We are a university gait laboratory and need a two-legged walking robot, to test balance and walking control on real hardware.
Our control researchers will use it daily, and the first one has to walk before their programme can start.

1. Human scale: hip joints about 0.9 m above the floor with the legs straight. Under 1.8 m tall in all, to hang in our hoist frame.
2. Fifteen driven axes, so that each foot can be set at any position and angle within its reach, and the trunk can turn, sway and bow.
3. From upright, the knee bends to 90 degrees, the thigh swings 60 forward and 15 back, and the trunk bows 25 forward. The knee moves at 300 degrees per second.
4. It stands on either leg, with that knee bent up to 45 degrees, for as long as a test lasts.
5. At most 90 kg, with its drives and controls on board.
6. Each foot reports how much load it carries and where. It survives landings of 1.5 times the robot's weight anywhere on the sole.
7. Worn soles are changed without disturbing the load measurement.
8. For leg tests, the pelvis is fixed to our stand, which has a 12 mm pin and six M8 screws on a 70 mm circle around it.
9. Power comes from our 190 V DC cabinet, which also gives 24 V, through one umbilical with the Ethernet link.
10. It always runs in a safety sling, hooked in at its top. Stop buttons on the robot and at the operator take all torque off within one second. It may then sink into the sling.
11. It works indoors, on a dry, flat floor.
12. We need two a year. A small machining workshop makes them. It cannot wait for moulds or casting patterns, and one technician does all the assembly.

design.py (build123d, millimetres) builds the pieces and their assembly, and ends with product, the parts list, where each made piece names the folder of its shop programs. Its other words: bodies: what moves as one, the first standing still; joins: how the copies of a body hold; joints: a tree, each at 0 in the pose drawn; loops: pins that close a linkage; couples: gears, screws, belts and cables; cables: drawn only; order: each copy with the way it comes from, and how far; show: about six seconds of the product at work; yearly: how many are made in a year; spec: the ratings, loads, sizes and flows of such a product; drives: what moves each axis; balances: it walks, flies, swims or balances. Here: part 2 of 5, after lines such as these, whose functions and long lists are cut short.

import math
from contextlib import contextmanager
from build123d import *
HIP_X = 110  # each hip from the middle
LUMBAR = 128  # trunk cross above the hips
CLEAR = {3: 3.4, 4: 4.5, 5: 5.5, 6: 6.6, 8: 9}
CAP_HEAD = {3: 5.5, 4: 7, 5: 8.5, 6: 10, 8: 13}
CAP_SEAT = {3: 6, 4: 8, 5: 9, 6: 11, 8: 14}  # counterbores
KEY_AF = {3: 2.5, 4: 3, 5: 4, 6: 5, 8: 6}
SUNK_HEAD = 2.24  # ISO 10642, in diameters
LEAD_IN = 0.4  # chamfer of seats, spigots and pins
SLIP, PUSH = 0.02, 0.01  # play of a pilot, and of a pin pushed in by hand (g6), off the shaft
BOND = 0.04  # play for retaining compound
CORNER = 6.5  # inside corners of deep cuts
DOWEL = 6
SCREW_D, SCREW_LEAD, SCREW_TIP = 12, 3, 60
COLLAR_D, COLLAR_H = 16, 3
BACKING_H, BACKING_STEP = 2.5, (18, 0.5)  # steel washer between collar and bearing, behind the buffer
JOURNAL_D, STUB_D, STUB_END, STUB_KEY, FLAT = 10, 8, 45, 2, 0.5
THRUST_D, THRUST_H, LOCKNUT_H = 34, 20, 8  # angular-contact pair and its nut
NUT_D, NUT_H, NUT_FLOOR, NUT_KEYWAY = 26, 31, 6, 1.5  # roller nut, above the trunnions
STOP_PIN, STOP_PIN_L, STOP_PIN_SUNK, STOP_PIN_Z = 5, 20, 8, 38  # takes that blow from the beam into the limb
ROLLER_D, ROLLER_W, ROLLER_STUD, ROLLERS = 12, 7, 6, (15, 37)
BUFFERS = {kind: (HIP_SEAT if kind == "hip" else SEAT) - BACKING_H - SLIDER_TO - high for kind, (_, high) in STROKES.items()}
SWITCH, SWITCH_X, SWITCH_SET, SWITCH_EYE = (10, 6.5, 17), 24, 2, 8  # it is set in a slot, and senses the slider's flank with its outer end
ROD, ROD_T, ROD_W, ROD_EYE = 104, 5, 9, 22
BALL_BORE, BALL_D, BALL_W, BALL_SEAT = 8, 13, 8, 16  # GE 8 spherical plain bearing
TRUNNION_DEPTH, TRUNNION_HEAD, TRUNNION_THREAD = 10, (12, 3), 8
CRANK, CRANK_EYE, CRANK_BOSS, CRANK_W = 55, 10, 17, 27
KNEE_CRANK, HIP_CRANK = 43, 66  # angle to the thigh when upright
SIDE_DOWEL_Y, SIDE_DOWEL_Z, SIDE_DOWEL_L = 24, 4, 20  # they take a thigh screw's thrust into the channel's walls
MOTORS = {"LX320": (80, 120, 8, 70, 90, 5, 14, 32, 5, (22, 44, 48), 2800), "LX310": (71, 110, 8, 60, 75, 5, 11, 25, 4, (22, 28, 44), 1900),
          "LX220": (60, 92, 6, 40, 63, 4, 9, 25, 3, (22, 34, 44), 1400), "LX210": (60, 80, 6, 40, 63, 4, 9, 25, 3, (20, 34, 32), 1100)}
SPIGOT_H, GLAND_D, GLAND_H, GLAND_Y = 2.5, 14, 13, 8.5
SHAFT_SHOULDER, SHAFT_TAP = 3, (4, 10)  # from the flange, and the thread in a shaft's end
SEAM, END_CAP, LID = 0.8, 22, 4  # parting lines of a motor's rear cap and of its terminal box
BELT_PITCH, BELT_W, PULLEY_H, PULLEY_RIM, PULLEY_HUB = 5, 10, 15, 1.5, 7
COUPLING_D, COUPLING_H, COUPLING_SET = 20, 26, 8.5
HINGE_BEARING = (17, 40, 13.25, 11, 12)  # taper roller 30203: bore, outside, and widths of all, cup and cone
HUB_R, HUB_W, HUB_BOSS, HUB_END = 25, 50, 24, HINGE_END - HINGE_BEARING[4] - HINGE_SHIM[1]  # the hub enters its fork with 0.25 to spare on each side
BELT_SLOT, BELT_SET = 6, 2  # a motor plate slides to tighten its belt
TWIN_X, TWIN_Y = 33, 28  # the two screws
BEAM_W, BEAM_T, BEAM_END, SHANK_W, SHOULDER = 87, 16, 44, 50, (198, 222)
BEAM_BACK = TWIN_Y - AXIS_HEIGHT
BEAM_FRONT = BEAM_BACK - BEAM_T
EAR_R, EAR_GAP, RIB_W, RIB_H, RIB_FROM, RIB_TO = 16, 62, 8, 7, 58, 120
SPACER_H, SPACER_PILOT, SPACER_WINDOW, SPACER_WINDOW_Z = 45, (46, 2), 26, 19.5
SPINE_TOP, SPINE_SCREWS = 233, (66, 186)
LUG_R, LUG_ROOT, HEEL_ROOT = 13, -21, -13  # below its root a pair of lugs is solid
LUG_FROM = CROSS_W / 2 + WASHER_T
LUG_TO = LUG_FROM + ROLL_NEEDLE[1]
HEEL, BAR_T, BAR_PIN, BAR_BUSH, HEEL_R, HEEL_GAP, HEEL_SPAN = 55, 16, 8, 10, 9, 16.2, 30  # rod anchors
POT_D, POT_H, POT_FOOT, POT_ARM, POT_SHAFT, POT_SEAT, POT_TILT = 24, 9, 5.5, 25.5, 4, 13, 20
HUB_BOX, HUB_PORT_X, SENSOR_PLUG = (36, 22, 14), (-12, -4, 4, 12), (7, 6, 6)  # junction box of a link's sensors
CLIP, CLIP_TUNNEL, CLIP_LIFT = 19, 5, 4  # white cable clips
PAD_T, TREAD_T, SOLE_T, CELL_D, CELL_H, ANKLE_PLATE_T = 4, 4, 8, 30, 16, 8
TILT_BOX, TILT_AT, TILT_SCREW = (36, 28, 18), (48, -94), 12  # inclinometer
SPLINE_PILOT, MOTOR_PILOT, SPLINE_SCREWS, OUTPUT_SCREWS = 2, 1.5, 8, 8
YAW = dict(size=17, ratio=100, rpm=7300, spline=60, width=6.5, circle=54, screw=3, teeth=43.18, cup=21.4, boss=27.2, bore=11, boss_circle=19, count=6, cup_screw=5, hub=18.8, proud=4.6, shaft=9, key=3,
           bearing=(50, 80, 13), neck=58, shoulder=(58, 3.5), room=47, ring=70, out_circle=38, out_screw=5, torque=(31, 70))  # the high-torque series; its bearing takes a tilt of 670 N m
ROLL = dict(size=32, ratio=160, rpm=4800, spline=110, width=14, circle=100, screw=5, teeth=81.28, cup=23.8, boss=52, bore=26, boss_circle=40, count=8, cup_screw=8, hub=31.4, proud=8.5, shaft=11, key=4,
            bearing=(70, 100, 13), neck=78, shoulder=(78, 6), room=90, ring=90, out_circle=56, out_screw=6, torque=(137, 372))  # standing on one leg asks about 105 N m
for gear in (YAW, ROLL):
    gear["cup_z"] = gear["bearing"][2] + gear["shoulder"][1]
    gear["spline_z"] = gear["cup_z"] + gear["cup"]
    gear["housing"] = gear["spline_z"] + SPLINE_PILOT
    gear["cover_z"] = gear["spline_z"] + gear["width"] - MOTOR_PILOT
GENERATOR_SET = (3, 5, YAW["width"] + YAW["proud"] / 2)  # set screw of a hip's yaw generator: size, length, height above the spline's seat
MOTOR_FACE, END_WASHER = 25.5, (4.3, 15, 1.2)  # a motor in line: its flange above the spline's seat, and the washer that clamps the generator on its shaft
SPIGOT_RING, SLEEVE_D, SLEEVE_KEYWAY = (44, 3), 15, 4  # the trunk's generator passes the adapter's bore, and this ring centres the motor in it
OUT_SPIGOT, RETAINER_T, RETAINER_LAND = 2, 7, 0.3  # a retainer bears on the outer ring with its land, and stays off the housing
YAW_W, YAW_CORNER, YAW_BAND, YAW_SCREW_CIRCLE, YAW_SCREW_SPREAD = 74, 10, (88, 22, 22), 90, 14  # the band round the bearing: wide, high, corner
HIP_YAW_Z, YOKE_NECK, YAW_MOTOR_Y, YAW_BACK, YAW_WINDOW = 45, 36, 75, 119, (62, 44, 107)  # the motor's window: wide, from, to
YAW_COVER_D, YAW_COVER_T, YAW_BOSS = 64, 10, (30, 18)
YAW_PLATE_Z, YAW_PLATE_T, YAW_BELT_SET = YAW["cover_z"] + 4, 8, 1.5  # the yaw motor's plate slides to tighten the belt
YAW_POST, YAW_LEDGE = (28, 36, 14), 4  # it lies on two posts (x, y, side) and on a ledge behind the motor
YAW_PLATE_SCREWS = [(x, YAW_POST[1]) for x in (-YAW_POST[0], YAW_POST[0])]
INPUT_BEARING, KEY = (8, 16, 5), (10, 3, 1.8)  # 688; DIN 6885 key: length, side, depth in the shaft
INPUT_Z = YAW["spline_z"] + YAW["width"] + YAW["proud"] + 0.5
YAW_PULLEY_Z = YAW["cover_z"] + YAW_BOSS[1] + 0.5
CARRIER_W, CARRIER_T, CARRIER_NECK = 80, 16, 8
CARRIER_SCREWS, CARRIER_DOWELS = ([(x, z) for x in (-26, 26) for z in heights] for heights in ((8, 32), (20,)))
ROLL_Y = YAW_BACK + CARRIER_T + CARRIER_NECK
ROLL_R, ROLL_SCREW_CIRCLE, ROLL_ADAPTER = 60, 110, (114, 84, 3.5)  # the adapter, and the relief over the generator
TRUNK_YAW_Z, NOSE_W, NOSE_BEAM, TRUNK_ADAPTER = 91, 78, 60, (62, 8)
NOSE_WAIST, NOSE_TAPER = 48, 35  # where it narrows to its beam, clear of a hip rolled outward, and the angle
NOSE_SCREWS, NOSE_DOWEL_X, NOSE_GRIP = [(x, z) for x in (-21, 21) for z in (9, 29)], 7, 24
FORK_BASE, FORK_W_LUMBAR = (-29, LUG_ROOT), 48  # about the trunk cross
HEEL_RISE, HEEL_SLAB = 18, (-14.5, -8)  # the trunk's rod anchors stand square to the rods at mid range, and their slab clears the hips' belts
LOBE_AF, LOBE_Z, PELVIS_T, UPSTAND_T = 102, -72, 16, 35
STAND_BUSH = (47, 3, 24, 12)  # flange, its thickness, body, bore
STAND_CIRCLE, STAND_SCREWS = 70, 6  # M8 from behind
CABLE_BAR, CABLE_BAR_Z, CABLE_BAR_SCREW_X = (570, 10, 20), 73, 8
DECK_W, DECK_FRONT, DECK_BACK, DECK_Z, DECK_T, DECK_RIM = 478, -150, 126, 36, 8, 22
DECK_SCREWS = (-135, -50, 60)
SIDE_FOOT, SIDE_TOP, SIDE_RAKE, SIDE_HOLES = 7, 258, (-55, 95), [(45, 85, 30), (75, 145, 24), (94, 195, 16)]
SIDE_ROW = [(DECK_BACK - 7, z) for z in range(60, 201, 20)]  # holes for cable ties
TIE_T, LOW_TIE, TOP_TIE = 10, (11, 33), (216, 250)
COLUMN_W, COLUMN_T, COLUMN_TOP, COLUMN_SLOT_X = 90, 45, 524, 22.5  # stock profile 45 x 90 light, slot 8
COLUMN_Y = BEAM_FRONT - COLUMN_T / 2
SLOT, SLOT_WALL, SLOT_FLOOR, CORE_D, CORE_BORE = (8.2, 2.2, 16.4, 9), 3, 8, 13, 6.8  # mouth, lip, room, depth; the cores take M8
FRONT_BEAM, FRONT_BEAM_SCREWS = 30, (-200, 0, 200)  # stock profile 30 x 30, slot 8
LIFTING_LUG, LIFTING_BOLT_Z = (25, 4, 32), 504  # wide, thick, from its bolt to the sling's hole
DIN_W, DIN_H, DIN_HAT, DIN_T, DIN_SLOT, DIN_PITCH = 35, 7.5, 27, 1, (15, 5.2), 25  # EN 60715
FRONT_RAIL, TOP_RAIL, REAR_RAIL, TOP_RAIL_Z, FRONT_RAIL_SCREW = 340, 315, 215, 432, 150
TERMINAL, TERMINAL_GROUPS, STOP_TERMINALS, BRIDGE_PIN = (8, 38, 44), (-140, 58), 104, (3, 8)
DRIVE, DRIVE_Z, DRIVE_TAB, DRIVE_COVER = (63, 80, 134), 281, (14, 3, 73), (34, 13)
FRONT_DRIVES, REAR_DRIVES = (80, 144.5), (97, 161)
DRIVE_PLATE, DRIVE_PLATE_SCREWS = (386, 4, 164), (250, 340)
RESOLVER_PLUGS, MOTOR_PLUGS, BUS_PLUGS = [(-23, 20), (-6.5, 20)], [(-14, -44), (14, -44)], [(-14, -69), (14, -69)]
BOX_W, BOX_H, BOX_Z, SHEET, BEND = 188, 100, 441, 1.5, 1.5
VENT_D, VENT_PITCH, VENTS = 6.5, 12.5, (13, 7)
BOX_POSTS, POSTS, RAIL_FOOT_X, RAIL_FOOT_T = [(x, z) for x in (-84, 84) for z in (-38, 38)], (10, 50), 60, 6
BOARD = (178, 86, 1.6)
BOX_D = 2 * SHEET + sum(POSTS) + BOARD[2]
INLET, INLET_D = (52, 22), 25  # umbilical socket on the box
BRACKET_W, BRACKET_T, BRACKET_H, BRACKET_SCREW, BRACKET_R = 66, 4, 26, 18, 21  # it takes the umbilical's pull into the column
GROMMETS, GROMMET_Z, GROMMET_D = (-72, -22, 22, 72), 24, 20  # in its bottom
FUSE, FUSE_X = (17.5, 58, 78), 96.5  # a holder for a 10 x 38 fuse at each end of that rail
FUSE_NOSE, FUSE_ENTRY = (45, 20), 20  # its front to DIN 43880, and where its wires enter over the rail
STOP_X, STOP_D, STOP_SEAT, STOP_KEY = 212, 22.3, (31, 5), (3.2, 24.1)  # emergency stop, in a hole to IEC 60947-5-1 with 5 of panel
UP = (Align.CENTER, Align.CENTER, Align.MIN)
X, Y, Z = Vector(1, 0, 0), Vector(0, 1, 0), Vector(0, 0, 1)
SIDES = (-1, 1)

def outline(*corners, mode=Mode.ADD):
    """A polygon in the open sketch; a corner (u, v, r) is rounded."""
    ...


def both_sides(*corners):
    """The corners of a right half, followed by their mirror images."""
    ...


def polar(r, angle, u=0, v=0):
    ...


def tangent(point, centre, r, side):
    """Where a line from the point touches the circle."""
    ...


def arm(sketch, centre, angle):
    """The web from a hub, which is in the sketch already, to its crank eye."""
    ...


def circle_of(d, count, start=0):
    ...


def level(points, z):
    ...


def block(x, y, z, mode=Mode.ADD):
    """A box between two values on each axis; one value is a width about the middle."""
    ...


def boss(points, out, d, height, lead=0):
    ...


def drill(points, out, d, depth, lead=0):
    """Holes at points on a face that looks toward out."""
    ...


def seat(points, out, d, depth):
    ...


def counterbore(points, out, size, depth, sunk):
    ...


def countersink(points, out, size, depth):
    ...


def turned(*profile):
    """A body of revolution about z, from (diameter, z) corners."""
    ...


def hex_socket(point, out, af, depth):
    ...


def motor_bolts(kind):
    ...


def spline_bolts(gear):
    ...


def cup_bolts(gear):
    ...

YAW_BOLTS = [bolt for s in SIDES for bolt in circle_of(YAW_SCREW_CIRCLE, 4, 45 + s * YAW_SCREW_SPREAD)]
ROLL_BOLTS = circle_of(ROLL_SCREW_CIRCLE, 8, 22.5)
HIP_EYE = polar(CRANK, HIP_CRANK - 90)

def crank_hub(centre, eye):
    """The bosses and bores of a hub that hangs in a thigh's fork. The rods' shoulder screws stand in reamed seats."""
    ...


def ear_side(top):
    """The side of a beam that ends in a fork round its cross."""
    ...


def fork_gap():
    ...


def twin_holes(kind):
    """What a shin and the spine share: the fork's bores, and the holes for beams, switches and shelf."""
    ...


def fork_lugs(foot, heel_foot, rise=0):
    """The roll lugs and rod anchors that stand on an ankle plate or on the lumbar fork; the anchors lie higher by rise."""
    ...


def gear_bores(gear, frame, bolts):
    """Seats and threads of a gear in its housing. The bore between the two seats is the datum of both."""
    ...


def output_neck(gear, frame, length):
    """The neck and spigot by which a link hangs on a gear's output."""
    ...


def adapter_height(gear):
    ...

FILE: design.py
def make_roll_motor_adapter():
    (d, relief, deep), t, spigot = ROLL_ADAPTER, adapter_height(ROLL), MOTORS["LX310"][3]
    with BuildPart() as adapter:
        turned((ROLL["spline"] + 2 * LEAD_IN, 0), (d, 0), (d, t - 1), (d - 2, t), (spigot + 2 * LEAD_IN, t), (spigot, t - LEAD_IN), (spigot, deep), (relief, deep), (relief, MOTOR_PILOT),
               (ROLL["spline"], MOTOR_PILOT), (ROLL["spline"], LEAD_IN))
        counterbore(level(spline_bolts(ROLL), t), Z, ROLL["screw"], t, ROLL["screw"] + 0.5)
        drill(level(motor_bolts("LX310"), t), Z, 5, t)
    return adapter.part


def make_trunk_motor_adapter():
    """The grey collar between the pelvis and the trunk yaw motor."""
    (d, flange), t = TRUNK_ADAPTER, adapter_height(YAW)
    with BuildPart() as adapter:
        Cylinder(d / 2, t, align=UP)
        with BuildSketch(Plane.XY.offset(t)):
            RectangleRounded(d + 1, d + 1, 5)
        extrude(amount=-flange)
        seat([(0, 0, t)], Z, SPIGOT_RING[0], t)
        drill([(0, 0, 0)], -Z, YAW["spline"], MOTOR_PILOT)
        counterbore(level(spline_bolts(YAW), t), Z, 3, t, 4)
        drill(level(motor_bolts("LX210"), t), Z, 4, flange + 3)
    return adapter.part


def make_spigot_ring():
    """Bonded onto the trunk yaw motor's spigot."""
    bore, d, high = MOTORS["LX210"][3] - SLIP + BOND, SPIGOT_RING[0] - SLIP, SPIGOT_RING[1]
    with BuildPart() as ring:
        turned((bore + 2 * LEAD_IN, 0), (d, 0), (d, high - LEAD_IN), (d - 2 * LEAD_IN, high), (bore, high), (bore, LEAD_IN))
    return ring.part


def make_generator_sleeve():
    """Lies between that motor's shoulder and its wave generator, clear of the key."""
    high = MOTOR_FACE - SHAFT_SHOULDER - YAW["width"] - YAW["proud"]
    with BuildPart() as sleeve:
        turned((YAW["shaft"] + 0.05, 0), (SLEEVE_D, 0), (SLEEVE_D, high), (YAW["shaft"] + 0.05, high))
        keyway(YAW["shaft"], SLEEVE_KEYWAY, 0, high)
    return sleeve.part


def make_hip_yoke():
    """Hangs on the yaw gear; the thigh swings on its hub, and the hip's rods push against its crank."""
    with BuildPart() as yoke:
        with BuildSketch(Plane.YZ) as hub:
            Circle(HUB_R)
            top = (YAW["neck"] / 2, YOKE_NECK)
            outline(*both_sides(tangent(top, (0, 0), HUB_R, -1), top))
        extrude(amount=HUB_W / 2, both=True)
        with BuildSketch(Plane.YZ) as crank:
            add(hub.sketch_local)
            arm(crank, (0, 0), HIP_CRANK - 90)
        extrude(amount=CRANK_W / 2, both=True)
        output_neck(YAW, Plane.XY.offset(HIP_YAW_Z), HIP_YAW_Z - YOKE_NECK)
        crank_hub((0, 0), HIP_EYE)
    return yoke.part


def make_yaw_housing():
    """The dark block above a thigh: the yaw gear in front, a window for its motor behind."""
    high, (band, band_high, corner), (window, window_from, window_to) = YAW["housing"], YAW_BAND, YAW_WINDOW
    with BuildPart() as housing:
        with BuildSketch():
            outline(*both_sides((YAW_W / 2, -YAW_W / 2, YAW_CORNER), (YAW_W / 2, YAW_BACK)))
        extrude(amount=high)
        with BuildSketch():
            outline(*both_sides((band / 2, -band / 2, corner), (band / 2, 32, corner), (YAW_W / 2, 46, 15), (YAW_W / 2, YAW_BACK)))
        extrude(amount=band_high)
        with BuildSketch(Plane.XY.offset(high)):
            with Locations(*YAW_PLATE_SCREWS):
                RectangleRounded(YAW_POST[2], YAW_POST[2], 4)
            with Locations((0, window_to + YAW_LEDGE / 2)):
                Rectangle(YAW_W, YAW_LEDGE)
        extrude(amount=YAW_PLATE_Z - high)
        with BuildSketch():
            with Locations((0, (window_from + window_to) / 2)):
                RectangleRounded(window, window_to - window_from, CORNER)
        extrude(amount=high, mode=Mode.SUBTRACT)
        gear_bores(YAW, Plane.XY, YAW_BOLTS)
        drill([(x, YAW_BACK, z) for x, z in CARRIER_SCREWS], Y, 6, YAW_BACK - window_to + 6)
        seat([(x, YAW_BACK, z) for x, z in CARRIER_DOWELS], Y, DOWEL, 9)
        drill(level(YAW_PLATE_SCREWS, YAW_PLATE_Z), Z, 5, 12)
    return housing.part


def make_yaw_cover():
    """Closes the hip's yaw gear, and carries its input bearings."""
    base, (_, bearing, width) = YAW["cover_z"], INPUT_BEARING
    under = [(0, 0, base)]
    with BuildPart() as cover:
        boss(under, Z, YAW_COVER_D, YAW_COVER_T)
        boss(under, Z, *YAW_BOSS)
        seat(under, -Z, YAW["spline"], MOTOR_PILOT)
        drill(under, -Z, YAW["hub"] + 3.2, INPUT_Z - base)
        drill(under, -Z, bearing + BOND, INPUT_Z + 2 * width - base)
        drill(under, -Z, bearing - 3, YAW_BOSS[1])
        drill(level(spline_bolts(YAW), base + YAW_COVER_T), Z, CLEAR[3], YAW_COVER_T)
    return cover.part


def make_yaw_motor_plate():
    """The hip's yaw motor hangs under it; it slides on the housing to tighten the belt."""
    x, y, side = YAW_POST
    with BuildPart() as plate:
        with BuildSketch():
            outline(*both_sides((x + side / 2, y - side / 2, 6), (x + side / 2, YAW_WINDOW[2] + YAW_LEDGE - YAW_BELT_SET, 10)))
            Circle(YAW_COVER_D / 2 + 2 * YAW_BELT_SET, mode=Mode.SUBTRACT)
            with Locations(*YAW_PLATE_SCREWS):
                SlotCenterToCenter(2 * YAW_BELT_SET, BELT_SLOT, rotation=90, mode=Mode.SUBTRACT)
        extrude(amount=YAW_PLATE_T)
        seat([(0, YAW_MOTOR_Y, 0)], -Z, MOTORS["LX210"][3], YAW_PLATE_T)
        drill([(u, v + YAW_MOTOR_Y, 0) for u, v in motor_bolts("LX210")], -Z, 4, YAW_PLATE_T)
    return plate.part


INPUT_KEY = Plane((YAW["shaft"] / 2 - KEY[2], 0, (YAW["spline_z"] + INPUT_Z) / 2), x_dir=Z, z_dir=X)


def make_yaw_input_shaft():
    low, top, d, hub = YAW["spline_z"], YAW_PULLEY_Z + PULLEY_H - 1, INPUT_BEARING[0] + 0.008, YAW["shaft"] - PUSH
    with BuildPart() as shaft:
        turned((0, low), (hub - 2 * LEAD_IN, low), (hub, low + LEAD_IN), (hub, INPUT_Z), (d, INPUT_Z), (d, top - LEAD_IN), (d - 2 * LEAD_IN, top), (0, top))
        with BuildSketch(INPUT_KEY):
            SlotOverall(*KEY[:2])
        extrude(amount=KEY[1], mode=Mode.SUBTRACT)
        block(YAW["shaft"], (-STUB_D, FLAT - STUB_D / 2), (YAW_PULLEY_Z + 2, top), Mode.SUBTRACT)
    return shaft.part


ROLL_GEAR = Pos(0, ROLL_Y, 0) * Rot(-90, 0, 0)
TRUNK_GEAR = Pos(0, 0, TRUNK_YAW_Z) * Rot(0, 180, 0)


def make_hip_carrier():
    """Hangs on the roll gear and holds the yaw housing."""
    top, back = HIP_YAW_Z + YAW["housing"], YAW_BACK + CARRIER_T
    with BuildPart() as carrier:
        with BuildSketch(Plane.XZ.offset(-back)):
            outline(*both_sides((CARRIER_W / 2, -CARRIER_W / 2, CARRIER_W / 2 - 1), (CARRIER_W / 2, 30), (YAW_W / 2, top, 3)))
        extrude(amount=CARRIER_T)
        output_neck(ROLL, Plane(ROLL_GEAR), CARRIER_NECK)
        counterbore([(x, back, HIP_YAW_Z + z) for x, z in CARRIER_SCREWS], Y, 6, CARRIER_T, 6.5)
        for y, out in ((YAW_BACK, -Y), (back, Y)):
            seat([(x, y, HIP_YAW_Z + z) for x, z in CARRIER_DOWELS], out, DOWEL, CARRIER_T)
    return carrier.part


def make_pelvis():
    """The red plate behind the hips: a roll gear at each end, and an eight-sided lobe that is bolted to the test stand."""
    back, upstand, half, flat = ROLL_Y + PELVIS_T, ROLL_Y + UPSTAND_T, LOBE_AF / 2, LOBE_AF / 2 * math.tan(math.pi / 8)
    with BuildPart() as pelvis:
        with BuildSketch(Plane.XZ.offset(-back)):
            outline(*both_sides((flat, LOBE_Z - half, 4), (half, LOBE_Z - flat, 4), (half, -ROLL_R, CORNER), (HIP_X, -ROLL_R), (HIP_X, ROLL_R),
                                (NOSE_BEAM / 2, ROLL_R, 12), (NOSE_BEAM / 2, TRUNK_YAW_Z, 3)))
        extrude(amount=PELVIS_T)
        with BuildSketch(Plane.XZ.offset(-upstand)):
            with Locations((0, TRUNK_YAW_Z - YAW["housing"] / 2)):
                RectangleRounded(NOSE_BEAM, YAW["housing"], 3)
        extrude(amount=UPSTAND_T)
        for s in SIDES:
            boss([(s * HIP_X, ROLL_Y, 0)], Y, 2 * ROLL_R, ROLL["housing"])
            gear_bores(ROLL, Plane(Pos(s * HIP_X, 0, 0) * ROLL_GEAR), ROLL_BOLTS)
        counterbore([(x, upstand, TRUNK_YAW_Z - z) for x, z in NOSE_SCREWS], Y, 8, UPSTAND_T, UPSTAND_T - NOSE_GRIP)
        seat([(s * NOSE_DOWEL_X, ROLL_Y, TRUNK_YAW_Z - YAW["housing"] / 2) for s in SIDES], -Y, DOWEL, 8)
        drill([(s * CABLE_BAR_SCREW_X, upstand, CABLE_BAR_Z) for s in SIDES], Y, 5, 13)
        seat([(0, ROLL_Y, LOBE_Z)], -Y, STAND_BUSH[2], PELVIS_T)
        drill([(x, back, LOBE_Z + z) for x, z in circle_of(STAND_CIRCLE, STAND_SCREWS)], Y, 8, PELVIS_T - 2.5)
        drill([(0, back, 0)], Y, 4, 10)
    return pelvis.part


def make_pelvis_nose():
    """Reaches forward between the hips and houses the trunk yaw gear."""
    with BuildPart() as nose:
        for wide, high, corner in ((NOSE_W, YAW["housing"], YAW_CORNER + 2), YAW_BAND):
            shoulder = NOSE_WAIST - (wide - NOSE_BEAM) / 2 / math.tan(math.radians(NOSE_TAPER))
            with BuildSketch(Plane.XY.offset(TRUNK_YAW_Z)):
                outline(*both_sides((wide / 2, -wide / 2, corner), (wide / 2, shoulder, corner), (NOSE_BEAM / 2, NOSE_WAIST, 15), (NOSE_BEAM / 2, ROLL_Y)))
            extrude(amount=-high)
        with BuildSketch(Plane.XY.offset(TRUNK_YAW_Z)):
            with Locations((0, (NOSE_W / 2 + ROLL_Y - 14) / 2)):
                RectangleRounded(NOSE_BEAM - 16, ROLL_Y - NOSE_W / 2 - 34, 10)
        extrude(amount=-YAW["housing"], mode=Mode.SUBTRACT)
        gear_bores(YAW, Plane(TRUNK_GEAR), YAW_BOLTS)
        drill([(x, ROLL_Y, TRUNK_YAW_Z - z) for x, z in NOSE_SCREWS], Y, 8, 20)
        seat([(s * NOSE_DOWEL_X, ROLL_Y, TRUNK_YAW_Z - YAW["housing"] / 2) for s in SIDES], Y, DOWEL, 10)
    return nose.part


def make_stand_bush():
    """Centres the pelvis on the test stand's pin, for running the legs with the pelvis fixed."""
    flange, t, body, bore = STAND_BUSH
    d = body + 0.04  # pressed in
    with BuildPart() as bush:
        turned((bore, -PELVIS_T), (d - 2 * LEAD_IN, -PELVIS_T), (d, LEAD_IN - PELVIS_T), (d, 0), (flange, 0), (flange, t - 1), (flange - 2, t), (bore + 2, t), (bore, t - 1))
    return bush.part


def make_cable_bar():
    """Keeps the legs' cable loops off the hips."""
    with BuildPart() as bar:
        Box(*CABLE_BAR)
        drill([(s * CABLE_BAR_SCREW_X, CABLE_BAR[1] / 2, 0) for s in SIDES], Y, CLEAR[5], CABLE_BAR[1])
    return bar.part


# ================================================================ trunk
def make_lumbar_fork():
    """Turns on the yaw gear; it is to the trunk what the ankle plate is to the shin."""
    (low, top), (under, slab) = FORK_BASE, HEEL_SLAB
    half, wide, front, back = FORK_W_LUMBAR / 2, TWIN_X + HEEL_R, HEEL - HEEL_SPAN / 2, HEEL + HEEL_SPAN / 2
    with BuildPart() as fork:
        with BuildSketch(Plane.XY.offset(low)):
            outline(*both_sides((half, -LUG_TO, 8), (half, HEEL, 8)))
        extrude(amount=top - low)
        with BuildSketch(Plane.XY.offset(top)):
            outline(*both_sides((LUG_R, LUG_FROM), (LUG_R, LUG_TO, CORNER), (half, LUG_TO), (half, HEEL, 8)))
        extrude(amount=slab - top)
        with BuildSketch(Plane.XY.offset(under)):
            outline(*both_sides((half, LUG_TO), (wide, front), (wide, back)))
        extrude(amount=slab - under)
        output_neck(YAW, Plane(Pos(0, 0, -LUMBAR) * TRUNK_GEAR), low + LUMBAR - TRUNK_YAW_Z)
        fork_lugs(top, slab, HEEL_RISE)
    return fork.part


def make_spine():
    with BuildPart() as spine:
        with BuildSketch(Plane.YZ):
            ear_side(SPINE_TOP)
        extrude(amount=BEAM_W / 2, both=True)
        with BuildSketch(Plane.XZ):
            fork_gap()
        extrude(amount=2 * EAR_R, both=True, mode=Mode.SUBTRACT)
        twin_holes("trunk")
        counterbore([(s * COLUMN_SLOT_X, BEAM_BACK, z) for s in SIDES for z in SPINE_SCREWS], Y, 5, BEAM_T, BEAM_T / 2)
    return spine.part


def make_deck():
    """An open frame; the cables drop through its windows and the trunk's rods rise behind its cross member."""
    half, inner, middle = DECK_W / 2, DECK_W / 2 - DECK_RIM, BEAM_FRONT - COLUMN_T
    with BuildPart() as deck:
        with BuildSketch():
            outline(*both_sides((half, DECK_FRONT), (half, DECK_BACK - TIE_T - 2), (inner, DECK_BACK - TIE_T - 2), (inner, BEAM_FRONT - 1, 12)))
            for s in SIDES:
                outline(*[(s * x, y, 12) for x, y in ((18, DECK_FRONT + DECK_RIM), (inner, DECK_FRONT + DECK_RIM), (inner, middle), (18, middle))], mode=Mode.SUBTRACT)
        extrude(amount=DECK_T)
        countersink([(s * COLUMN_SLOT_X, COLUMN_Y, 0) for s in SIDES], -Z, 8, DECK_T)
        drill([(x, DECK_FRONT + FRONT_BEAM / 2, 0) for x in FRONT_BEAM_SCREWS], -Z, CLEAR[5], DECK_T)
        for s in SIDES:
            drill([(s * half, y, DECK_T / 2) for y in DECK_SCREWS], s * X, 4, 13)
    return deck.part


def tie_screws():
    return [(DECK_BACK - TIE_T / 2, z) for low, top in (LOW_TIE, TOP_TIE) for z in (low + 6, top - 6)]


def make_side_frame():
    """A rail that tapers to the front, with the raked upright behind."""
    top = DECK_Z + DECK_T
    with BuildPart() as frame:
        with BuildSketch(Plane.YZ):
            outline((DECK_FRONT, top, 2), (DECK_FRONT, DECK_Z - 1, 2), (60, SIDE_FOOT, 50), (DECK_BACK + 3, SIDE_FOOT, 3), (DECK_BACK + 3, SIDE_TOP, 3), (SIDE_RAKE[1], SIDE_TOP, 6), (SIDE_RAKE[0], top + 4, 20), (DECK_FRONT + 4, top + 4, 2))
            for y, z, d in SIDE_HOLES:
                with Locations((y, z)):
                    Circle(d / 2, mode=Mode.SUBTRACT)
        extrude(amount=DECK_T / 2, both=True)
        drill([(DECK_T / 2, y, z) for y, z in [*((y, DECK_Z + DECK_T / 2) for y in DECK_SCREWS), *tie_screws(), *SIDE_ROW]], X, CLEAR[4], DECK_T)
    return frame.part


def tie_bar(span):
    block(DECK_W, (DECK_BACK - TIE_T, DECK_BACK), span)
    for s in SIDES:
        drill([(s * DECK_W / 2, y, z) for y, z in tie_screws() if span[0] < z < span[1]], s * X, 4, 13)


def make_low_tie():
    with BuildPart() as tie:
        tie_bar(LOW_TIE)
    return tie.part


STOP_AT = Plane((STOP_X, DECK_BACK - STOP_SEAT[1], sum(TOP_TIE) / 2), x_dir=X, z_dir=Y)


def make_top_tie():
    with BuildPart() as tie:
        tie_bar(TOP_TIE)
        drill([STOP_AT.origin], Y, STOP_D, TIE_T)
        with BuildSketch(STOP_AT):
            with Locations((STOP_KEY[1] - STOP_D, 0)):
                SlotOverall(STOP_D, STOP_KEY[0])
        extrude(amount=-TIE_T, mode=Mode.SUBTRACT)
        drill([STOP_AT.origin + STOP_SEAT[1] * Y], Y, *STOP_SEAT)
    return tie.part


def slot_shape(spare=0):
    """The room of a slot 8 behind its lips; it opens toward +y."""
    _, lip, room, deep = SLOT
    return [(room / 2 + spare, -lip), (room / 2 + spare, -lip - SLOT_WALL - spare / 2), (SLOT_FLOOR / 2 + spare / 2, -deep - spare)]


def t_slots(places, wall=0):
    """Slots at (u, v, angle); in a hollow profile each has a wall, and a web to its core."""
    with Locations(*[Location((u, v), angle) for u, v, angle in places]):
        if wall:
            outline(*both_sides(*slot_shape(wall), (wall / 2, -SLOT[3] - wall), (wall / 2, -COLUMN_T / 2)))
        outline(*both_sides((SLOT[0] / 2, 1), (SLOT[0] / 2, -SLOT[1]), *slot_shape()), mode=Mode.SUBTRACT)


def make_column():
    """A length of stock profile with six slots."""
    length, wall, cores = COLUMN_TOP - DECK_Z - DECK_T, SLOT[1], [(s * COLUMN_SLOT_X, 0) for s in SIDES]
    with BuildPart() as column:
        with BuildSketch():
            RectangleRounded(COLUMN_W, COLUMN_T, 3)
            RectangleRounded(COLUMN_W - 2 * wall, COLUMN_T - 2 * wall, 1, mode=Mode.SUBTRACT)
            t_slots([*((x, s * COLUMN_T / 2, 90 - s * 90) for x, _ in cores for s in SIDES), *((s * COLUMN_W / 2, 0, -s * 90) for s in SIDES)], wall)
            with Locations(*cores):
                Circle(CORE_D / 2)
                Circle(CORE_BORE / 2, mode=Mode.SUBTRACT)
        extrude(amount=length)
        drill(level(cores, 0), -Z, 8, 22)
        drill([(COLUMN_W / 2, 0, LIFTING_BOLT_Z - DECK_Z - DECK_T)], X, CLEAR[8], COLUMN_W)
    return column.part


def make_front_beam():
    """A length of stock profile with four slots."""
    with BuildPart() as beam:
        with BuildSketch(Plane.YZ):
            RectangleRounded(FRONT_BEAM, FRONT_BEAM, 2)
            t_slots([(*polar(FRONT_BEAM / 2, angle + 90), angle) for angle in range(0, 360, 90)])
            Circle(CORE_BORE / 2, mode=Mode.SUBTRACT)
        extrude(amount=DECK_W / 2, both=True)
    return beam.part


def make_lifting_lug():
    """One on each side of the column's top; the sling is hooked into its upper hole."""
    wide, t, span = LIFTING_LUG
    with BuildPart() as lug:
        with BuildSketch():
            with Locations((span / 2, 0)):
                SlotCenterToCenter(span, wide)
            with Locations((0, 0), (span, 0)):
                Circle(CLEAR[8] / 2, mode=Mode.SUBTRACT)
        extrude(amount=t)
    return lug.part


BRACKET_EYE = (INLET[0], INLET[1] - BOX_D - RAIL_FOOT_T - DIN_H)


def bracket_arm(root):
    """The flat part of the inlet bracket, from y = root out to the socket."""
    corners = [(s * BRACKET_W / 2, -4 * BRACKET_T) for s in SIDES]
    outline((-BRACKET_W / 2, root), (*corners[0], 6), tangent(corners[0], BRACKET_EYE, BRACKET_R, 1), tangent(corners[1], BRACKET_EYE, BRACKET_R, -1), (*corners[1], 6), (BRACKET_W / 2, root))
    with Locations(BRACKET_EYE):
        Circle(BRACKET_R)


def make_inlet_bracket():
    """Lies on the top box under the umbilical's socket, and is screwed to the column's front, which is y = 0."""
    t = BRACKET_T
    with BuildPart() as bracket:
        with BuildSketch(Plane.YZ):
            outline((-3 * t, 0), (0, 0, 2 * t), (0, BRACKET_H), (-t, BRACKET_H), (-t, t, t), (-3 * t, t))
        extrude(amount=BRACKET_W / 2, both=True)
        with BuildSketch():
            bracket_arm(-3 * t)
        extrude(amount=t)
        drill([(*BRACKET_EYE, t)], Z, INLET_D + 0.4, t)
        drill([(s * COLUMN_SLOT_X, 0, BRACKET_SCREW) for s in SIDES], Y, CLEAR[5], t)
    return bracket.part


def make_drive_plate():
    wide, t, high = DRIVE_PLATE
    notch = SPINE_TOP + 2 - DRIVE_Z
    with BuildPart() as plate:
        with BuildSketch(Plane.XZ):
            outline(*both_sides((COLUMN_W / 2, notch, 4), (COLUMN_W / 2, -high / 2, 3), (wide / 2, -high / 2, 6), (wide / 2, high / 2, 6)))
        extrude(amount=-t)
        drill([(s * x, 0, z * DRIVE_TAB[2]) for s in SIDES for x in FRONT_DRIVES + REAR_DRIVES for z in SIDES], -Y, 4, t)
        drill([(s * COLUMN_SLOT_X, 0, z - DRIVE_Z) for s in SIDES for z in DRIVE_PLATE_SCREWS], -Y, CLEAR[5], t)
    return plate.part


def channel(wide, deep):
    """The section of a sheet bent up at both edges."""
    outline(*both_sides((wide / 2, 0, BEND + SHEET), (wide / 2, deep), (wide / 2 - SHEET, deep), (wide / 2 - SHEET, SHEET, BEND)))


BOX_BASE = (BOX_H - 2 * (SHEET + BEND) - 1, BOX_D - SHEET - 0.5)  # height, and depth of the sides


def make_box_base():
    """Back and sides of the top box; z points to the front."""
    with BuildPart() as base:
        with BuildSketch(Plane.XZ):
            channel(BOX_W, BOX_BASE[1])
        extrude(amount=BOX_BASE[0] / 2, both=True)
        drill(level(BOX_POSTS, SHEET), Z, CLEAR[3], SHEET)
        drill([(s * RAIL_FOOT_X, TOP_RAIL_Z - BOX_Z, SHEET) for s in SIDES], Z, CLEAR[4], SHEET)
    return base.part


def vents():
    return [((i - (VENTS[0] - 1) / 2) * VENT_PITCH, (k - (VENTS[1] - 1) / 2) * VENT_PITCH) for i in range(VENTS[0]) for k in range(VENTS[1])]


def make_box_cover():
    """The perforated front of the top box, with its top and bottom; z points to the back."""
    with BuildPart() as cover:
        with BuildSketch(Plane.YZ):
            channel(BOX_H, BOX_D)
        extrude(amount=BOX_W / 2, both=True)
        drill(level(vents(), SHEET), Z, VENT_D, SHEET)
        drill(level(BOX_POSTS, SHEET), Z, CLEAR[3], SHEET)
        drill([(INLET[0], -BOX_H / 2, INLET[1])], -Y, INLET_D + 0.4, SHEET)
        drill([(x, BOX_H / 2, GROMMET_Z) for x in GROMMETS], Y, GROMMET_D, SHEET)
    return cover.part


def make_safety_board():
    with BuildPart() as board:
        with BuildSketch():
            Rectangle(*BOARD[:2])
            with Locations(*BOX_POSTS):
                Circle(1.6, mode=Mode.SUBTRACT)
        extrude(amount=BOARD[2])
    return board.part


# ================================================================ bought parts
def ring(bore, outside, low, high):
    with BuildPart() as part:
        turned((bore, low), (outside, low), (outside, high), (bore, high))
    return part.part


def shank(d, length):
    return [(0, -length), (0.76 * d, -length), (d, 0.12 * d - length)]


def cap_screw(d, length):
    with BuildPart() as screw:
        turned(*shank(d, length), (d, 0), (CAP_HEAD[d], 0), (CAP_HEAD[d], d), (0, d))
        hex_socket((0, 0, d), Z, KEY_AF[d], 0.55 * d)
    return screw.part


def sunk_screw(d, length):
    with BuildPart() as screw:
        turned(*shank(d, length), (d, -(SUNK_HEAD - 1) * d / 2), (SUNK_HEAD * d, 0), (0, 0))
        hex_socket((0, 0, 0), Z, 0.62 * d, 0.45 * d)
    return screw.part


def set_screw(d, length):
    with BuildPart() as screw:
        turned(*shank(d, length), (d, 0), (0, 0))
        hex_socket((0, 0, 0), Z, d / 2, 0.45 * d)
    return screw.part


def dowel(d, length):
    with BuildPart() as pin:
        turned((0, 0), (d - 1, 0), (d, 0.8), (d, length - 0.8), (d - 1, length), (0, length))
    return pin.part


def make_pull_dowel():
    with BuildPart() as pin:
        add(dowel(DOWEL, SIDE_DOWEL_L))
        drill([(0, 0, SIDE_DOWEL_L)], Z, 3.3, 8)  # M4, for the puller
    return pin.part


def make_stop_pin():
    with BuildPart() as pin:
        with Locations((0, 0, -STOP_PIN_L / 2)):
            Cylinder(STOP_PIN / 2, STOP_PIN_L)
            chamfer(pin.edges().filter_by(GeomType.CIRCLE), 1, 0.5)
            Cylinder(STOP_PIN / 2 - 1, STOP_PIN_L, mode=Mode.SUBTRACT)
        block(0.6, (-STOP_PIN, 0), (-STOP_PIN_L, 0), Mode.SUBTRACT)
    return pin.part


def make_nut():
    with BuildPart() as nut:
        with BuildSketch():
            RegularPolygon(13 / 2, 6, major_radius=False)
            Circle(8 / 2, mode=Mode.SUBTRACT)
        extrude(amount=6.8)
    return nut.part


def make_parallel_key():
    with BuildPart() as key:
        with BuildSketch():
            SlotOverall(*KEY[:2])
        extrude(amount=KEY[1])
        chamfer(key.edges().filter_by(Axis.Z, reverse=True), 0.2)
    return key.part


def needle_cup(bore, outside, width, needle, _):
    wall = (outside - bore) / 2 - needle
    with BuildPart() as cup:
        Cylinder(outside / 2, width)
        fillet(cup.edges().filter_by(GeomType.CIRCLE), 0.8 * wall)
        Cylinder(outside / 2 - wall, width - 2 * wall, mode=Mode.SUBTRACT)
        Cylinder(bore / 2 + 0.2 * needle, width, mode=Mode.SUBTRACT)
    return cup.part


def needle_cage(bore, outside, width, needle, count):
    middle, room = (bore + needle) / 2, width - (outside - bore) + 2 * needle
    with BuildPart() as cage:
        Cylinder(middle + 0.25 * needle, room - 0.2)
        Cylinder(middle - 0.2 * needle, room, mode=Mode.SUBTRACT)
        with PolarLocations(middle, count):
            Cylinder(needle / 2 - 0.01, room - 0.4 * needle - 0.6)
    return cage.part


def make_trunnion_screw():
    """A low-head shoulder screw; half of its shoulder lies below z = 0, in the crank's seat."""
    d = BALL_BORE - PUSH
    with BuildPart() as screw:
        turned(*shank(6, BALL_W + TRUNNION_THREAD), (6, -BALL_W), (d, -BALL_W), (d, BALL_W), (BALL_D, BALL_W), (BALL_D, BALL_W + 4), (0, BALL_W + 4))
        hex_socket((0, 0, BALL_W + 4), Z, 4, 3)
    return screw.part


def make_rod_bearing_ball():
    with BuildPart() as ball:
        Sphere(BALL_D / 2)
        Cylinder(BALL_D, BALL_W, mode=Mode.INTERSECT)
        Hole(BALL_BORE / 2)
    return ball.part


def make_rod_bearing_ring():
    with BuildPart() as part:
        Cylinder(BALL_SEAT / 2, ROD_T)
        Sphere(BALL_D / 2 + 0.03, mode=Mode.SUBTRACT)
    return part.part


def roller_screw(collar):
    """Thread drawn plain; journal, locknut thread and drive stub lie above the collar."""
    face = collar - BACKING_H
    with BuildPart() as screw:
        turned((0, SCREW_TIP), (SCREW_D - 2, SCREW_TIP), (SCREW_D, SCREW_TIP + 1), (SCREW_D, face - COLLAR_H), (COLLAR_D, face - COLLAR_H), (COLLAR_D, face), (JOURNAL_D, face),
               (JOURNAL_D, collar + THRUST_H + LOCKNUT_H), (STUB_D, collar + THRUST_H + LOCKNUT_H), (STUB_D, collar + STUB_END), (0, collar + STUB_END))
        block(STUB_D, (-STUB_D, FLAT - STUB_D / 2), (collar + THRUST_H + LOCKNUT_H + 0.5, collar + STUB_END), Mode.SUBTRACT)
        keyway(STUB_D, STUB_KEY, collar + STUB_END - 15, collar + STUB_END - 1, Mode.ADD)
    return screw.part

def roller_nut():
    with BuildPart() as nut:
        add(ring(SCREW_D + 0.06, NUT_D - SLIP, 0, NUT_H))
        block(4.1, (-NUT_D, NUT_KEYWAY - NUT_D / 2), (NUT_H / 2 - 6, NUT_H / 2 + 6), Mode.SUBTRACT)
    return nut.part


def buffer_ring(stroke):
    return ring(COLLAR_D + 0.2, NUT_D, -BUFFERS[stroke], 0)


def locknut(bore, outside, high, relief=1):
    with BuildPart() as nut:
        turned((bore, 0), (outside - relief, 0), (outside, 0.3 * relief), (outside, high), (bore, high))
        with Locations((0, 0, high)):
            with PolarLocations(outside / 2, 4):
                Box(3, 3, high, mode=Mode.SUBTRACT)
    return nut.part


def make_guide_roller():
    with BuildPart() as roller:
        turned((0, -ROLLER_STUD), (6, -ROLLER_STUD), (6, 0), (8.5, 0), (8.5, 0.4), (ROLLER_D, 0.4), (ROLLER_D, ROLLER_W), (0, ROLLER_W))
        hex_socket((0, 0, -ROLLER_STUD), -Z, 3, 2.5)
    return roller.part


def make_limit_switch():
    with BuildPart() as switch:
        Box(SWITCH[0], SWITCH[2], SWITCH[1], align=UP)
        for width, depth in ((CLEAR[3], SWITCH[1]), (CAP_SEAT[3], 3)):
            with BuildSketch(Plane.XY.offset(SWITCH[1])):
                SlotCenterToCenter(2 * SWITCH_SET, width, rotation=90)
            extrude(amount=-depth, mode=Mode.SUBTRACT)
    return switch.part


def keyway(shaft, key, low, high, mode=Mode.SUBTRACT):
    play = 0.1 if mode == Mode.SUBTRACT else 0
    block((0, shaft / 2 + 0.4 * key + play), key, (low, high), mode)


def pitch_radius(teeth):
    return teeth * BELT_PITCH / (2 * math.pi)


def pulley(teeth, bore, key=0, hub=PULLEY_HUB, rim=PULLEY_RIM):
    """A T5 pulley on z = 0, its hub below, its set screw toward -y. The motor's has no rims, so that the belt slides off."""
    r = pitch_radius(teeth) - 0.55
    groove = [(r + 1, 2.2), (r - 1.9, 0.95), (r - 1.9, -0.95), (r + 1, -2.2)]
    with BuildPart() as part:
        with BuildSketch(Plane.XY.offset(rim)):
            Circle(r)
            with PolarLocations(0, teeth, 180 / teeth):
                outline(*groove, mode=Mode.SUBTRACT)
        extrude(amount=PULLEY_H - 2 * rim)
        if rim:
            boss([(0, 0, 0), (0, 0, PULLEY_H - rim)], Z, round(2 * r + 5), rim)
        if hub:
            boss([(0, 0, 0)], -Z, 28, hub)
        drill([(0, 0, PULLEY_H)], Z, bore, PULLEY_H + hub)
        if key:
            keyway(bore, key, -hub, PULLEY_H)
        drill([(0, -r - 3, -hub / 2 if hub else PULLEY_H / 2)], -Y, 4, r + 3)
    return part.part


def belt(teeth, span):
    """A T5 belt round two equal pulleys, the second at x = span."""
    r, count = pitch_radius(teeth), teeth + round(2 * span / BELT_PITCH)
    lap = 2 * span + 2 * math.pi * r

    def along(s, h):
        for x, sense in ((0, 1), (span, -1)):
            if s < span:
                return x + sense * s, sense * (r + h)
            if s < lap / 2:
                return polar(r + h, sense * 90 - math.degrees((s - span) / r), span - x)
            s -= lap / 2

    tooth = [(-1.3, -0.5), (-0.85, -1.7), (0.85, -1.7), (1.3, -0.5)]
    with BuildPart() as part:
        with BuildSketch(Plane.XY.offset((PULLEY_H - BELT_W) / 2)):
            with Locations((span / 2, 0)):
                SlotCenterToCenter(span, 2 * r + 1.2)
            outline(*[along((k + 0.5) * lap / count + u, h) for k in range(count) for u, h in tooth], mode=Mode.SUBTRACT)
        extrude(amount=BELT_W)
    return part.part


def make_coupling():
    shaft, key = MOTORS["LX220"][6], MOTORS["LX220"][8]
    with BuildPart() as part:
        turned((STUB_D, -COUPLING_H / 2), (COUPLING_D, -COUPLING_H / 2), (COUPLING_D, -3), (COUPLING_D - 3, -3), (COUPLING_D - 3, 3), (COUPLING_D, 3), (COUPLING_D, COUPLING_H / 2),
               (shaft, COUPLING_H / 2), (shaft, 0), (STUB_D, 0))
        keyway(shaft, key, 0, COUPLING_H / 2)
        keyway(STUB_D, STUB_KEY, -COUPLING_H / 2, 0)
        drill([(0, -COUPLING_D / 2, s * COUPLING_SET) for s in SIDES], -Y, 4, COUPLING_D / 2)
    return part.part


def make_window_cap():
    """Keeps fingers off a coupling; its two ribs are drawn as they lie when it is pushed in."""
    rib, body = SPACER_WINDOW + 0.06, SPACER_WINDOW - 1.6
    with BuildPart() as cap:
        turned((0, 1), (rib + 3, 1), (rib + 3, 0), (body, 0), *[corner for z in (-1.5, -4) for corner in ((body, z), (rib, z), (rib, z - 0.5), (body, z - 1.5))], (body - 2, -5.5), (body - 2, 0), (0, 0))
    return cap.part


def glands(kind):
    """Where the power and resolver cables leave a motor, and which way."""
    side, length, *_, (high, _, long), _ = MOTORS[kind]
    if kind == "LX310":
        return [((side / 2 + high + GLAND_H, 0, long / 2 - length + s * GLAND_Y), X) for s in SIDES]
    return [((side / 2 + high / 2, s * GLAND_Y, -length - GLAND_H), -Z) for s in SIDES]


def motor_case(kind):
    """Stator housing with its rear cap and the resolver's terminal box; the flange face is z = 0, the shaft points up."""
    side, length, flange, _, circle, screw, *_, (high, wide, long), _ = MOTORS[kind]
    lid = Plane((side / 2 + high, 0, long / 2 - length), x_dir=Y, z_dir=X)
    with BuildPart() as case:
        with BuildSketch(Plane.XY.offset(-flange)) as body:
            if kind == "LX210":
                Circle(circle / 2 - CAP_SEAT[screw] / 2)
            else:
                RectangleRounded(side, side, 6)
                with PolarLocations(circle / 2 + 5, 4, 45):
                    RectangleRounded(CAP_SEAT[screw] + 11, CAP_SEAT[screw] + 5, 5, mode=Mode.SUBTRACT)
        extrude(amount=flange - length)
        with BuildSketch(Plane.XY.offset(END_CAP - length)):
            add(body.sketch_local)
            offset(amount=-SEAM, kind=Kind.INTERSECTION, mode=Mode.SUBTRACT)
        extrude(amount=SEAM, mode=Mode.SUBTRACT)
        with BuildSketch(lid):
            RectangleRounded(wide, long, 3)
        extrude(amount=-high - 9)
        with BuildSketch(lid.offset(-LID)):
            RectangleRounded(wide, long, 3)
            offset(amount=-SEAM, mode=Mode.SUBTRACT)
        extrude(amount=SEAM, mode=Mode.SUBTRACT)
        corners = [lid.from_local_coords((u * (wide / 2 - 4), v * (long / 2 - 4), 0)) for u in SIDES for v in SIDES]
        drill(corners, X, 5.5, 1.5)
        boss([corner - 1.5 * X for corner in corners], X, 4.5, 1.3)  # the lid's screws
        if kind != "LX210":  # rating plate
            out = -Y if kind == "LX220" else -X
            with BuildSketch(Plane(out * side / 2 - Z * 0.4 * length, x_dir=Z, z_dir=out)):
                RectangleRounded(0.4 * length, side / 3, 1)
            extrude(amount=0.5)
        for point, out in glands(kind):
            boss([Vector(point) - out * GLAND_H], out, GLAND_D, GLAND_H, 2)
        drill([(0, 0, -flange)], Z, side / 2 + 1, length - flange - 8)
    return case.part


def motor_flange(kind):
    side, _, flange, spigot, _, screw, shaft, *_ = MOTORS[kind]
    with BuildPart() as shield:
        with BuildSketch():
            RectangleRounded(side, side, 7)
        extrude(amount=-flange)
        boss([(0, 0, 0)], Z, spigot - SLIP, SPIGOT_H, LEAD_IN)
        drill([(0, 0, SPIGOT_H)], Z, shaft + 3.1, flange + SPIGOT_H)
        drill(level(motor_bolts(kind), 0), Z, CLEAR[screw], flange)
    return shield.part


def motor_rotor(kind):
    side, length, flange, *_, shaft, out, key, _, _ = MOTORS[kind]
    with BuildPart() as rotor:
        turned((0, 8.1 - length), (side / 2, 8.1 - length), (side / 2, -flange - 0.1), (shaft + 3, -flange - 0.1), (shaft + 3, SHAFT_SHOULDER), (shaft, SHAFT_SHOULDER),
               (shaft, out - LEAD_IN), (shaft - 2 * LEAD_IN, out), (0, out))
        keyway(shaft, key, 11, out - 2, Mode.ADD)
        drill([(0, 0, out)], Z, *SHAFT_TAP)
    return rotor.part


def taper_ring(outer):
    """The cup of a taper roller bearing, or its cone with the rollers; the cup's back lies on z = 0."""
    bore, outside, width, cup, cone = HINGE_BEARING
    small, large, nose = 31.5, 36.6, width - cone
    with BuildPart() as part:
        if outer:
            turned((small, 0), (outside, 0), (outside, cup), (large, cup))
        else:
            turned((bore, nose), (small + (large - small) * nose / cup - 0.1, nose), (large - 0.1, cup), (28, cup), (28, width), (bore, width))
    return part.part


def make_pot():
    """A servo potentiometer that rides on its shaft; one screw holds its arm."""
    with BuildPart() as pot:
        with BuildSketch(Plane.XY.offset(POT_FOOT)):
            with Locations((POT_ARM / 2, 0)):
                SlotCenterToCenter(POT_ARM, 7)
        extrude(amount=2)
        boss([(0, 0, POT_FOOT)], Z, POT_D, POT_H, 1)
        boss([(POT_ARM, 0, 0)], Z, 6.4, POT_FOOT)
        drill([(POT_ARM, 0, POT_FOOT + 2)], Z, CLEAR[3], POT_FOOT + 2)
        drill([(0, 0, POT_FOOT)], -Z, POT_SHAFT, POT_H - 2)
    return pot.part


def make_pot_shaft():
    with BuildPart() as shaft:
        boss([(0, 0, POT_FOOT + POT_H - 2.1)], -Z, POT_SHAFT - BOND, POT_FOOT + POT_H + 4, LEAD_IN)
    return shaft.part


HUB_PORTS = [*(Plane((x, s * HUB_BOX[1] / 2, HUB_BOX[2] / 2), x_dir=X, z_dir=s * Y) for s in SIDES for x in HUB_PORT_X),
             *(Plane((s * HUB_BOX[0] / 2, 0, HUB_BOX[2] / 2), x_dir=Y, z_dir=s * X) for s in SIDES)]


def make_cable_clip():
    with BuildPart() as clip:
        with BuildSketch():
            RectangleRounded(CLIP, CLIP, 2)
        extrude(amount=CLIP_LIFT - CLIP_TUNNEL / 2)
        boss([(-2, 0, CLIP_LIFT)], X, CLIP_TUNNEL + 2.4, 4)
        drill([(2, 0, CLIP_LIFT)], X, CLIP_TUNNEL - 0.2, 4)
    return clip.part


def make_sensor_hub():
    with BuildPart() as hub:
        with BuildSketch():
            RectangleRounded(*HUB_BOX[:2], 3)
        extrude(amount=HUB_BOX[2])
        counterbore([(0, 0, HUB_BOX[2])], Z, 4, HUB_BOX[2], 4)
        for port in HUB_PORTS:
            plug_nose(SENSOR_PLUG, port, Mode.SUBTRACT)
    return hub.part


def make_load_cell():
    with BuildPart() as cell:
        turned((6, 0), (CELL_D, 0), (CELL_D, CELL_H - 2), (14, CELL_H - 2), (14, CELL_H), (6, CELL_H))
    return cell.part


def make_inclinometer():
    with BuildPart() as box:
        with BuildSketch():
            RectangleRounded(*TILT_BOX[:2], 4)
        extrude(amount=TILT_BOX[2])
        counterbore([(s * TILT_SCREW, 0, TILT_BOX[2]) for s in SIDES], Z, 4, TILT_BOX[2], 4.5)
    return box.part


def circular_spline(gear):
    """The fine teeth of both splines are drawn as smooth faces."""
    with BuildPart() as part:
        turned((1.002 * gear["teeth"], 0), (gear["spline"], 0), (gear["spline"], gear["width"]), (1.002 * gear["teeth"], gear["width"]))
        drill(level(spline_bolts(gear), gear["width"]), Z, CLEAR[gear["screw"]], gear["width"])
    return part.part


def flexspline(gear):
    d, t, low, top = 0.993 * gear["teeth"], 0.012 * gear["teeth"], -gear["cup"], gear["width"]
    with BuildPart() as cup:
        turned((gear["bore"], low), (gear["boss"], low), (gear["boss"], low + t / 2), (d - 8 * t, low + t / 2), (d - t, low + 4 * t), (d - t, -t), (d, 0), (d, top), (d - 3 * t, top),
               (d - 3 * t, low + 4.5 * t), (d - 9 * t, low + 1.5 * t), (gear["boss"], low + 1.5 * t), (gear["boss"], low + gear["screw"]), (gear["bore"], low + gear["screw"]))
        drill(level(cup_bolts(gear), low), -Z, CLEAR[gear["cup_screw"]], gear["screw"])
    return cup.part


def wave_generator(gear):
    d, top, race = 0.95 * gear["teeth"], gear["width"], 0.82 * gear["teeth"]
    with BuildPart() as plug:
        turned((gear["shaft"], 0), (d, 0), (d, top - 0.3), (race + 2, top - 0.3), (race + 2, top / 2), (race - 2, top / 2), (race - 2, top - 0.3), (gear["hub"], top - 0.3),
               (gear["hub"], top + gear["proud"]), (gear["shaft"], top + gear["proud"]))
        keyway(gear["shaft"], gear["key"], 0, top + gear["proud"])
        if gear is YAW:
            drill([(0, -gear["hub"] / 2, GENERATOR_SET[2])], -Y, GENERATOR_SET[0], gear["hub"] / 2)
    return plug.part


def crossed_roller_ring(gear, outer):
    """The rollers are drawn as a vee that the inner ring runs in."""
    bore, outside, width = gear["bearing"]
    mid = (bore + outside) / 2
    with BuildPart() as part:
        if outer:
            turned((mid + 2, 0), (outside, 0), (outside, width), (mid + 2, width), (mid + 2, width / 2 + 2), (mid - 1.9, width / 2), (mid + 2, width / 2 - 2))
        else:
            turned((bore, 0), (mid - 2, 0), (mid - 2, width), (bore, width))
    return part.part


def angle_ring(gear, outer):
    mid = (gear["neck"] + gear["ring"]) / 2
    return ring(mid + 0.1, gear["ring"] - BOND, -RETAINER_T, -0.5) if outer else ring(gear["neck"] + BOND, mid - 0.1, -RETAINER_T, -0.5)


def make_slot_nut():
    mouth, lip, *_ = SLOT
    with BuildPart() as nut:
        with BuildSketch(Plane.XZ):
            outline(*both_sides((mouth / 2 - 0.2, -0.3), (mouth / 2 - 0.2, -lip), *slot_shape(-0.4)))
        extrude(amount=9, both=True)
        drill([(0, 0, 0)], Z, 5, SLOT[3])
    return nut.part


def din_rail(length):
    """EN 60715 top-hat rail along x; its back lies on z = 0."""
    with BuildPart() as rail:
        with BuildSketch(Plane.YZ):
            outline(*both_sides((DIN_HAT / 2, 0), (DIN_HAT / 2, DIN_H - DIN_T), (DIN_W / 2, DIN_H - DIN_T), (DIN_W / 2, DIN_H), (DIN_HAT / 2 - DIN_T, DIN_H), (DIN_HAT / 2 - DIN_T, DIN_T)))
        extrude(amount=length / 2, both=True)
        with BuildSketch():
            with GridLocations(DIN_PITCH, 1, 2 * int((length / 2 - DIN_SLOT[0]) // DIN_PITCH) + 1, 1):
                SlotOverall(*DIN_SLOT)
        extrude(amount=DIN_T, mode=Mode.SUBTRACT)
    return rail.part


def rail_clip(wide, deep, high):
    """A body that grips the lips of an EN 60715 rail."""
    block(wide, high, (DIN_H - DIN_T - 2, DIN_H + deep))
    block(wide, DIN_W, (DIN_H - DIN_T, DIN_H), Mode.SUBTRACT)
    block(wide, DIN_W - 4, (0, DIN_H), Mode.SUBTRACT)


def make_terminal():
    wide, deep, high = TERMINAL
    with BuildPart() as terminal:
        rail_clip(wide, deep - DIN_H, high)
        drill([(0, s * 12, deep) for s in SIDES], Z, 5, 6)
        drill([(0, 0, deep)], Z, *BRIDGE_PIN)
    return terminal.part


def make_fuse_terminal():
    (wide, deep, high), (nose, proud) = FUSE, FUSE_NOSE
    with BuildPart() as holder:
        rail_clip(wide, deep, high)
        for s in SIDES:
            block(wide, (s * nose / 2, s * high), (DIN_H + deep - proud, DIN_H + deep), Mode.SUBTRACT)
            drill([(0, s * (nose + high) / 4, DIN_H + deep - proud)], Z, 7, 6)  # its clamps' screws
    return holder.part


def make_terminal_bridge():
    with BuildPart() as bridge:
        Box(2 * TERMINAL[0] - 1, 6, 2, align=UP)
        boss([(s * TERMINAL[0] / 2, 0, 0) for s in SIDES], -Z, BRIDGE_PIN[0], BRIDGE_PIN[1] - 1, LEAD_IN)
    return bridge.part


def make_rail_foot():
    with BuildPart() as foot:
        rail_clip(16, RAIL_FOOT_T, DIN_W + 7)
        drill([(0, 0, DIN_H + RAIL_FOOT_T)], Z, 4, RAIL_FOOT_T)
    return foot.part


PLUG_NOSE = 5
RESOLVER_PLUG, MOTOR_PLUG, BUS_PLUG, SUPPLY_PLUG, SUPPLY_AT = (15, 26, 24), (24, 16, 26), (14, 13, 20), (26, 20, 12), (-14, -66)


def plug(size):
    """A keyed plug; its nose lies below z = 0."""
    with BuildPart() as part:
        with BuildSketch():
            RectangleRounded(*size[:2], plug_wall(size))
        extrude(amount=size[2])
        plug_nose(size, Plane.XY, Mode.ADD)
    return part.part


def plug_wall(size):
    return 3 if size[1] > 10 else 1


def plug_nose(size, frame, mode):
    u, v, key = size[0] / 2 - plug_wall(size), size[1] / 2 - plug_wall(size), min(plug_wall(size), 2)
    extrude(frame * Face(Wire.make_polygon([(-u, -v), (u, -v), (u, v - key), (u - key, v), (-u, v)])), -PLUG_NOSE, mode=mode)


RESOLVER_SOCKETS = [Plane((x, -DRIVE[1] - DRIVE_COVER[1], z), x_dir=X, z_dir=-Y) for x, z in RESOLVER_PLUGS]
MOTOR_SOCKETS, BUS_SOCKETS = ([Plane((x, y, -DRIVE[2] / 2), x_dir=X, z_dir=-Z) for x, y in places] for places in (MOTOR_PLUGS, BUS_PLUGS))
SUPPLY_SOCKET = Plane((*SUPPLY_AT, DRIVE[2] / 2), x_dir=X, z_dir=Z)
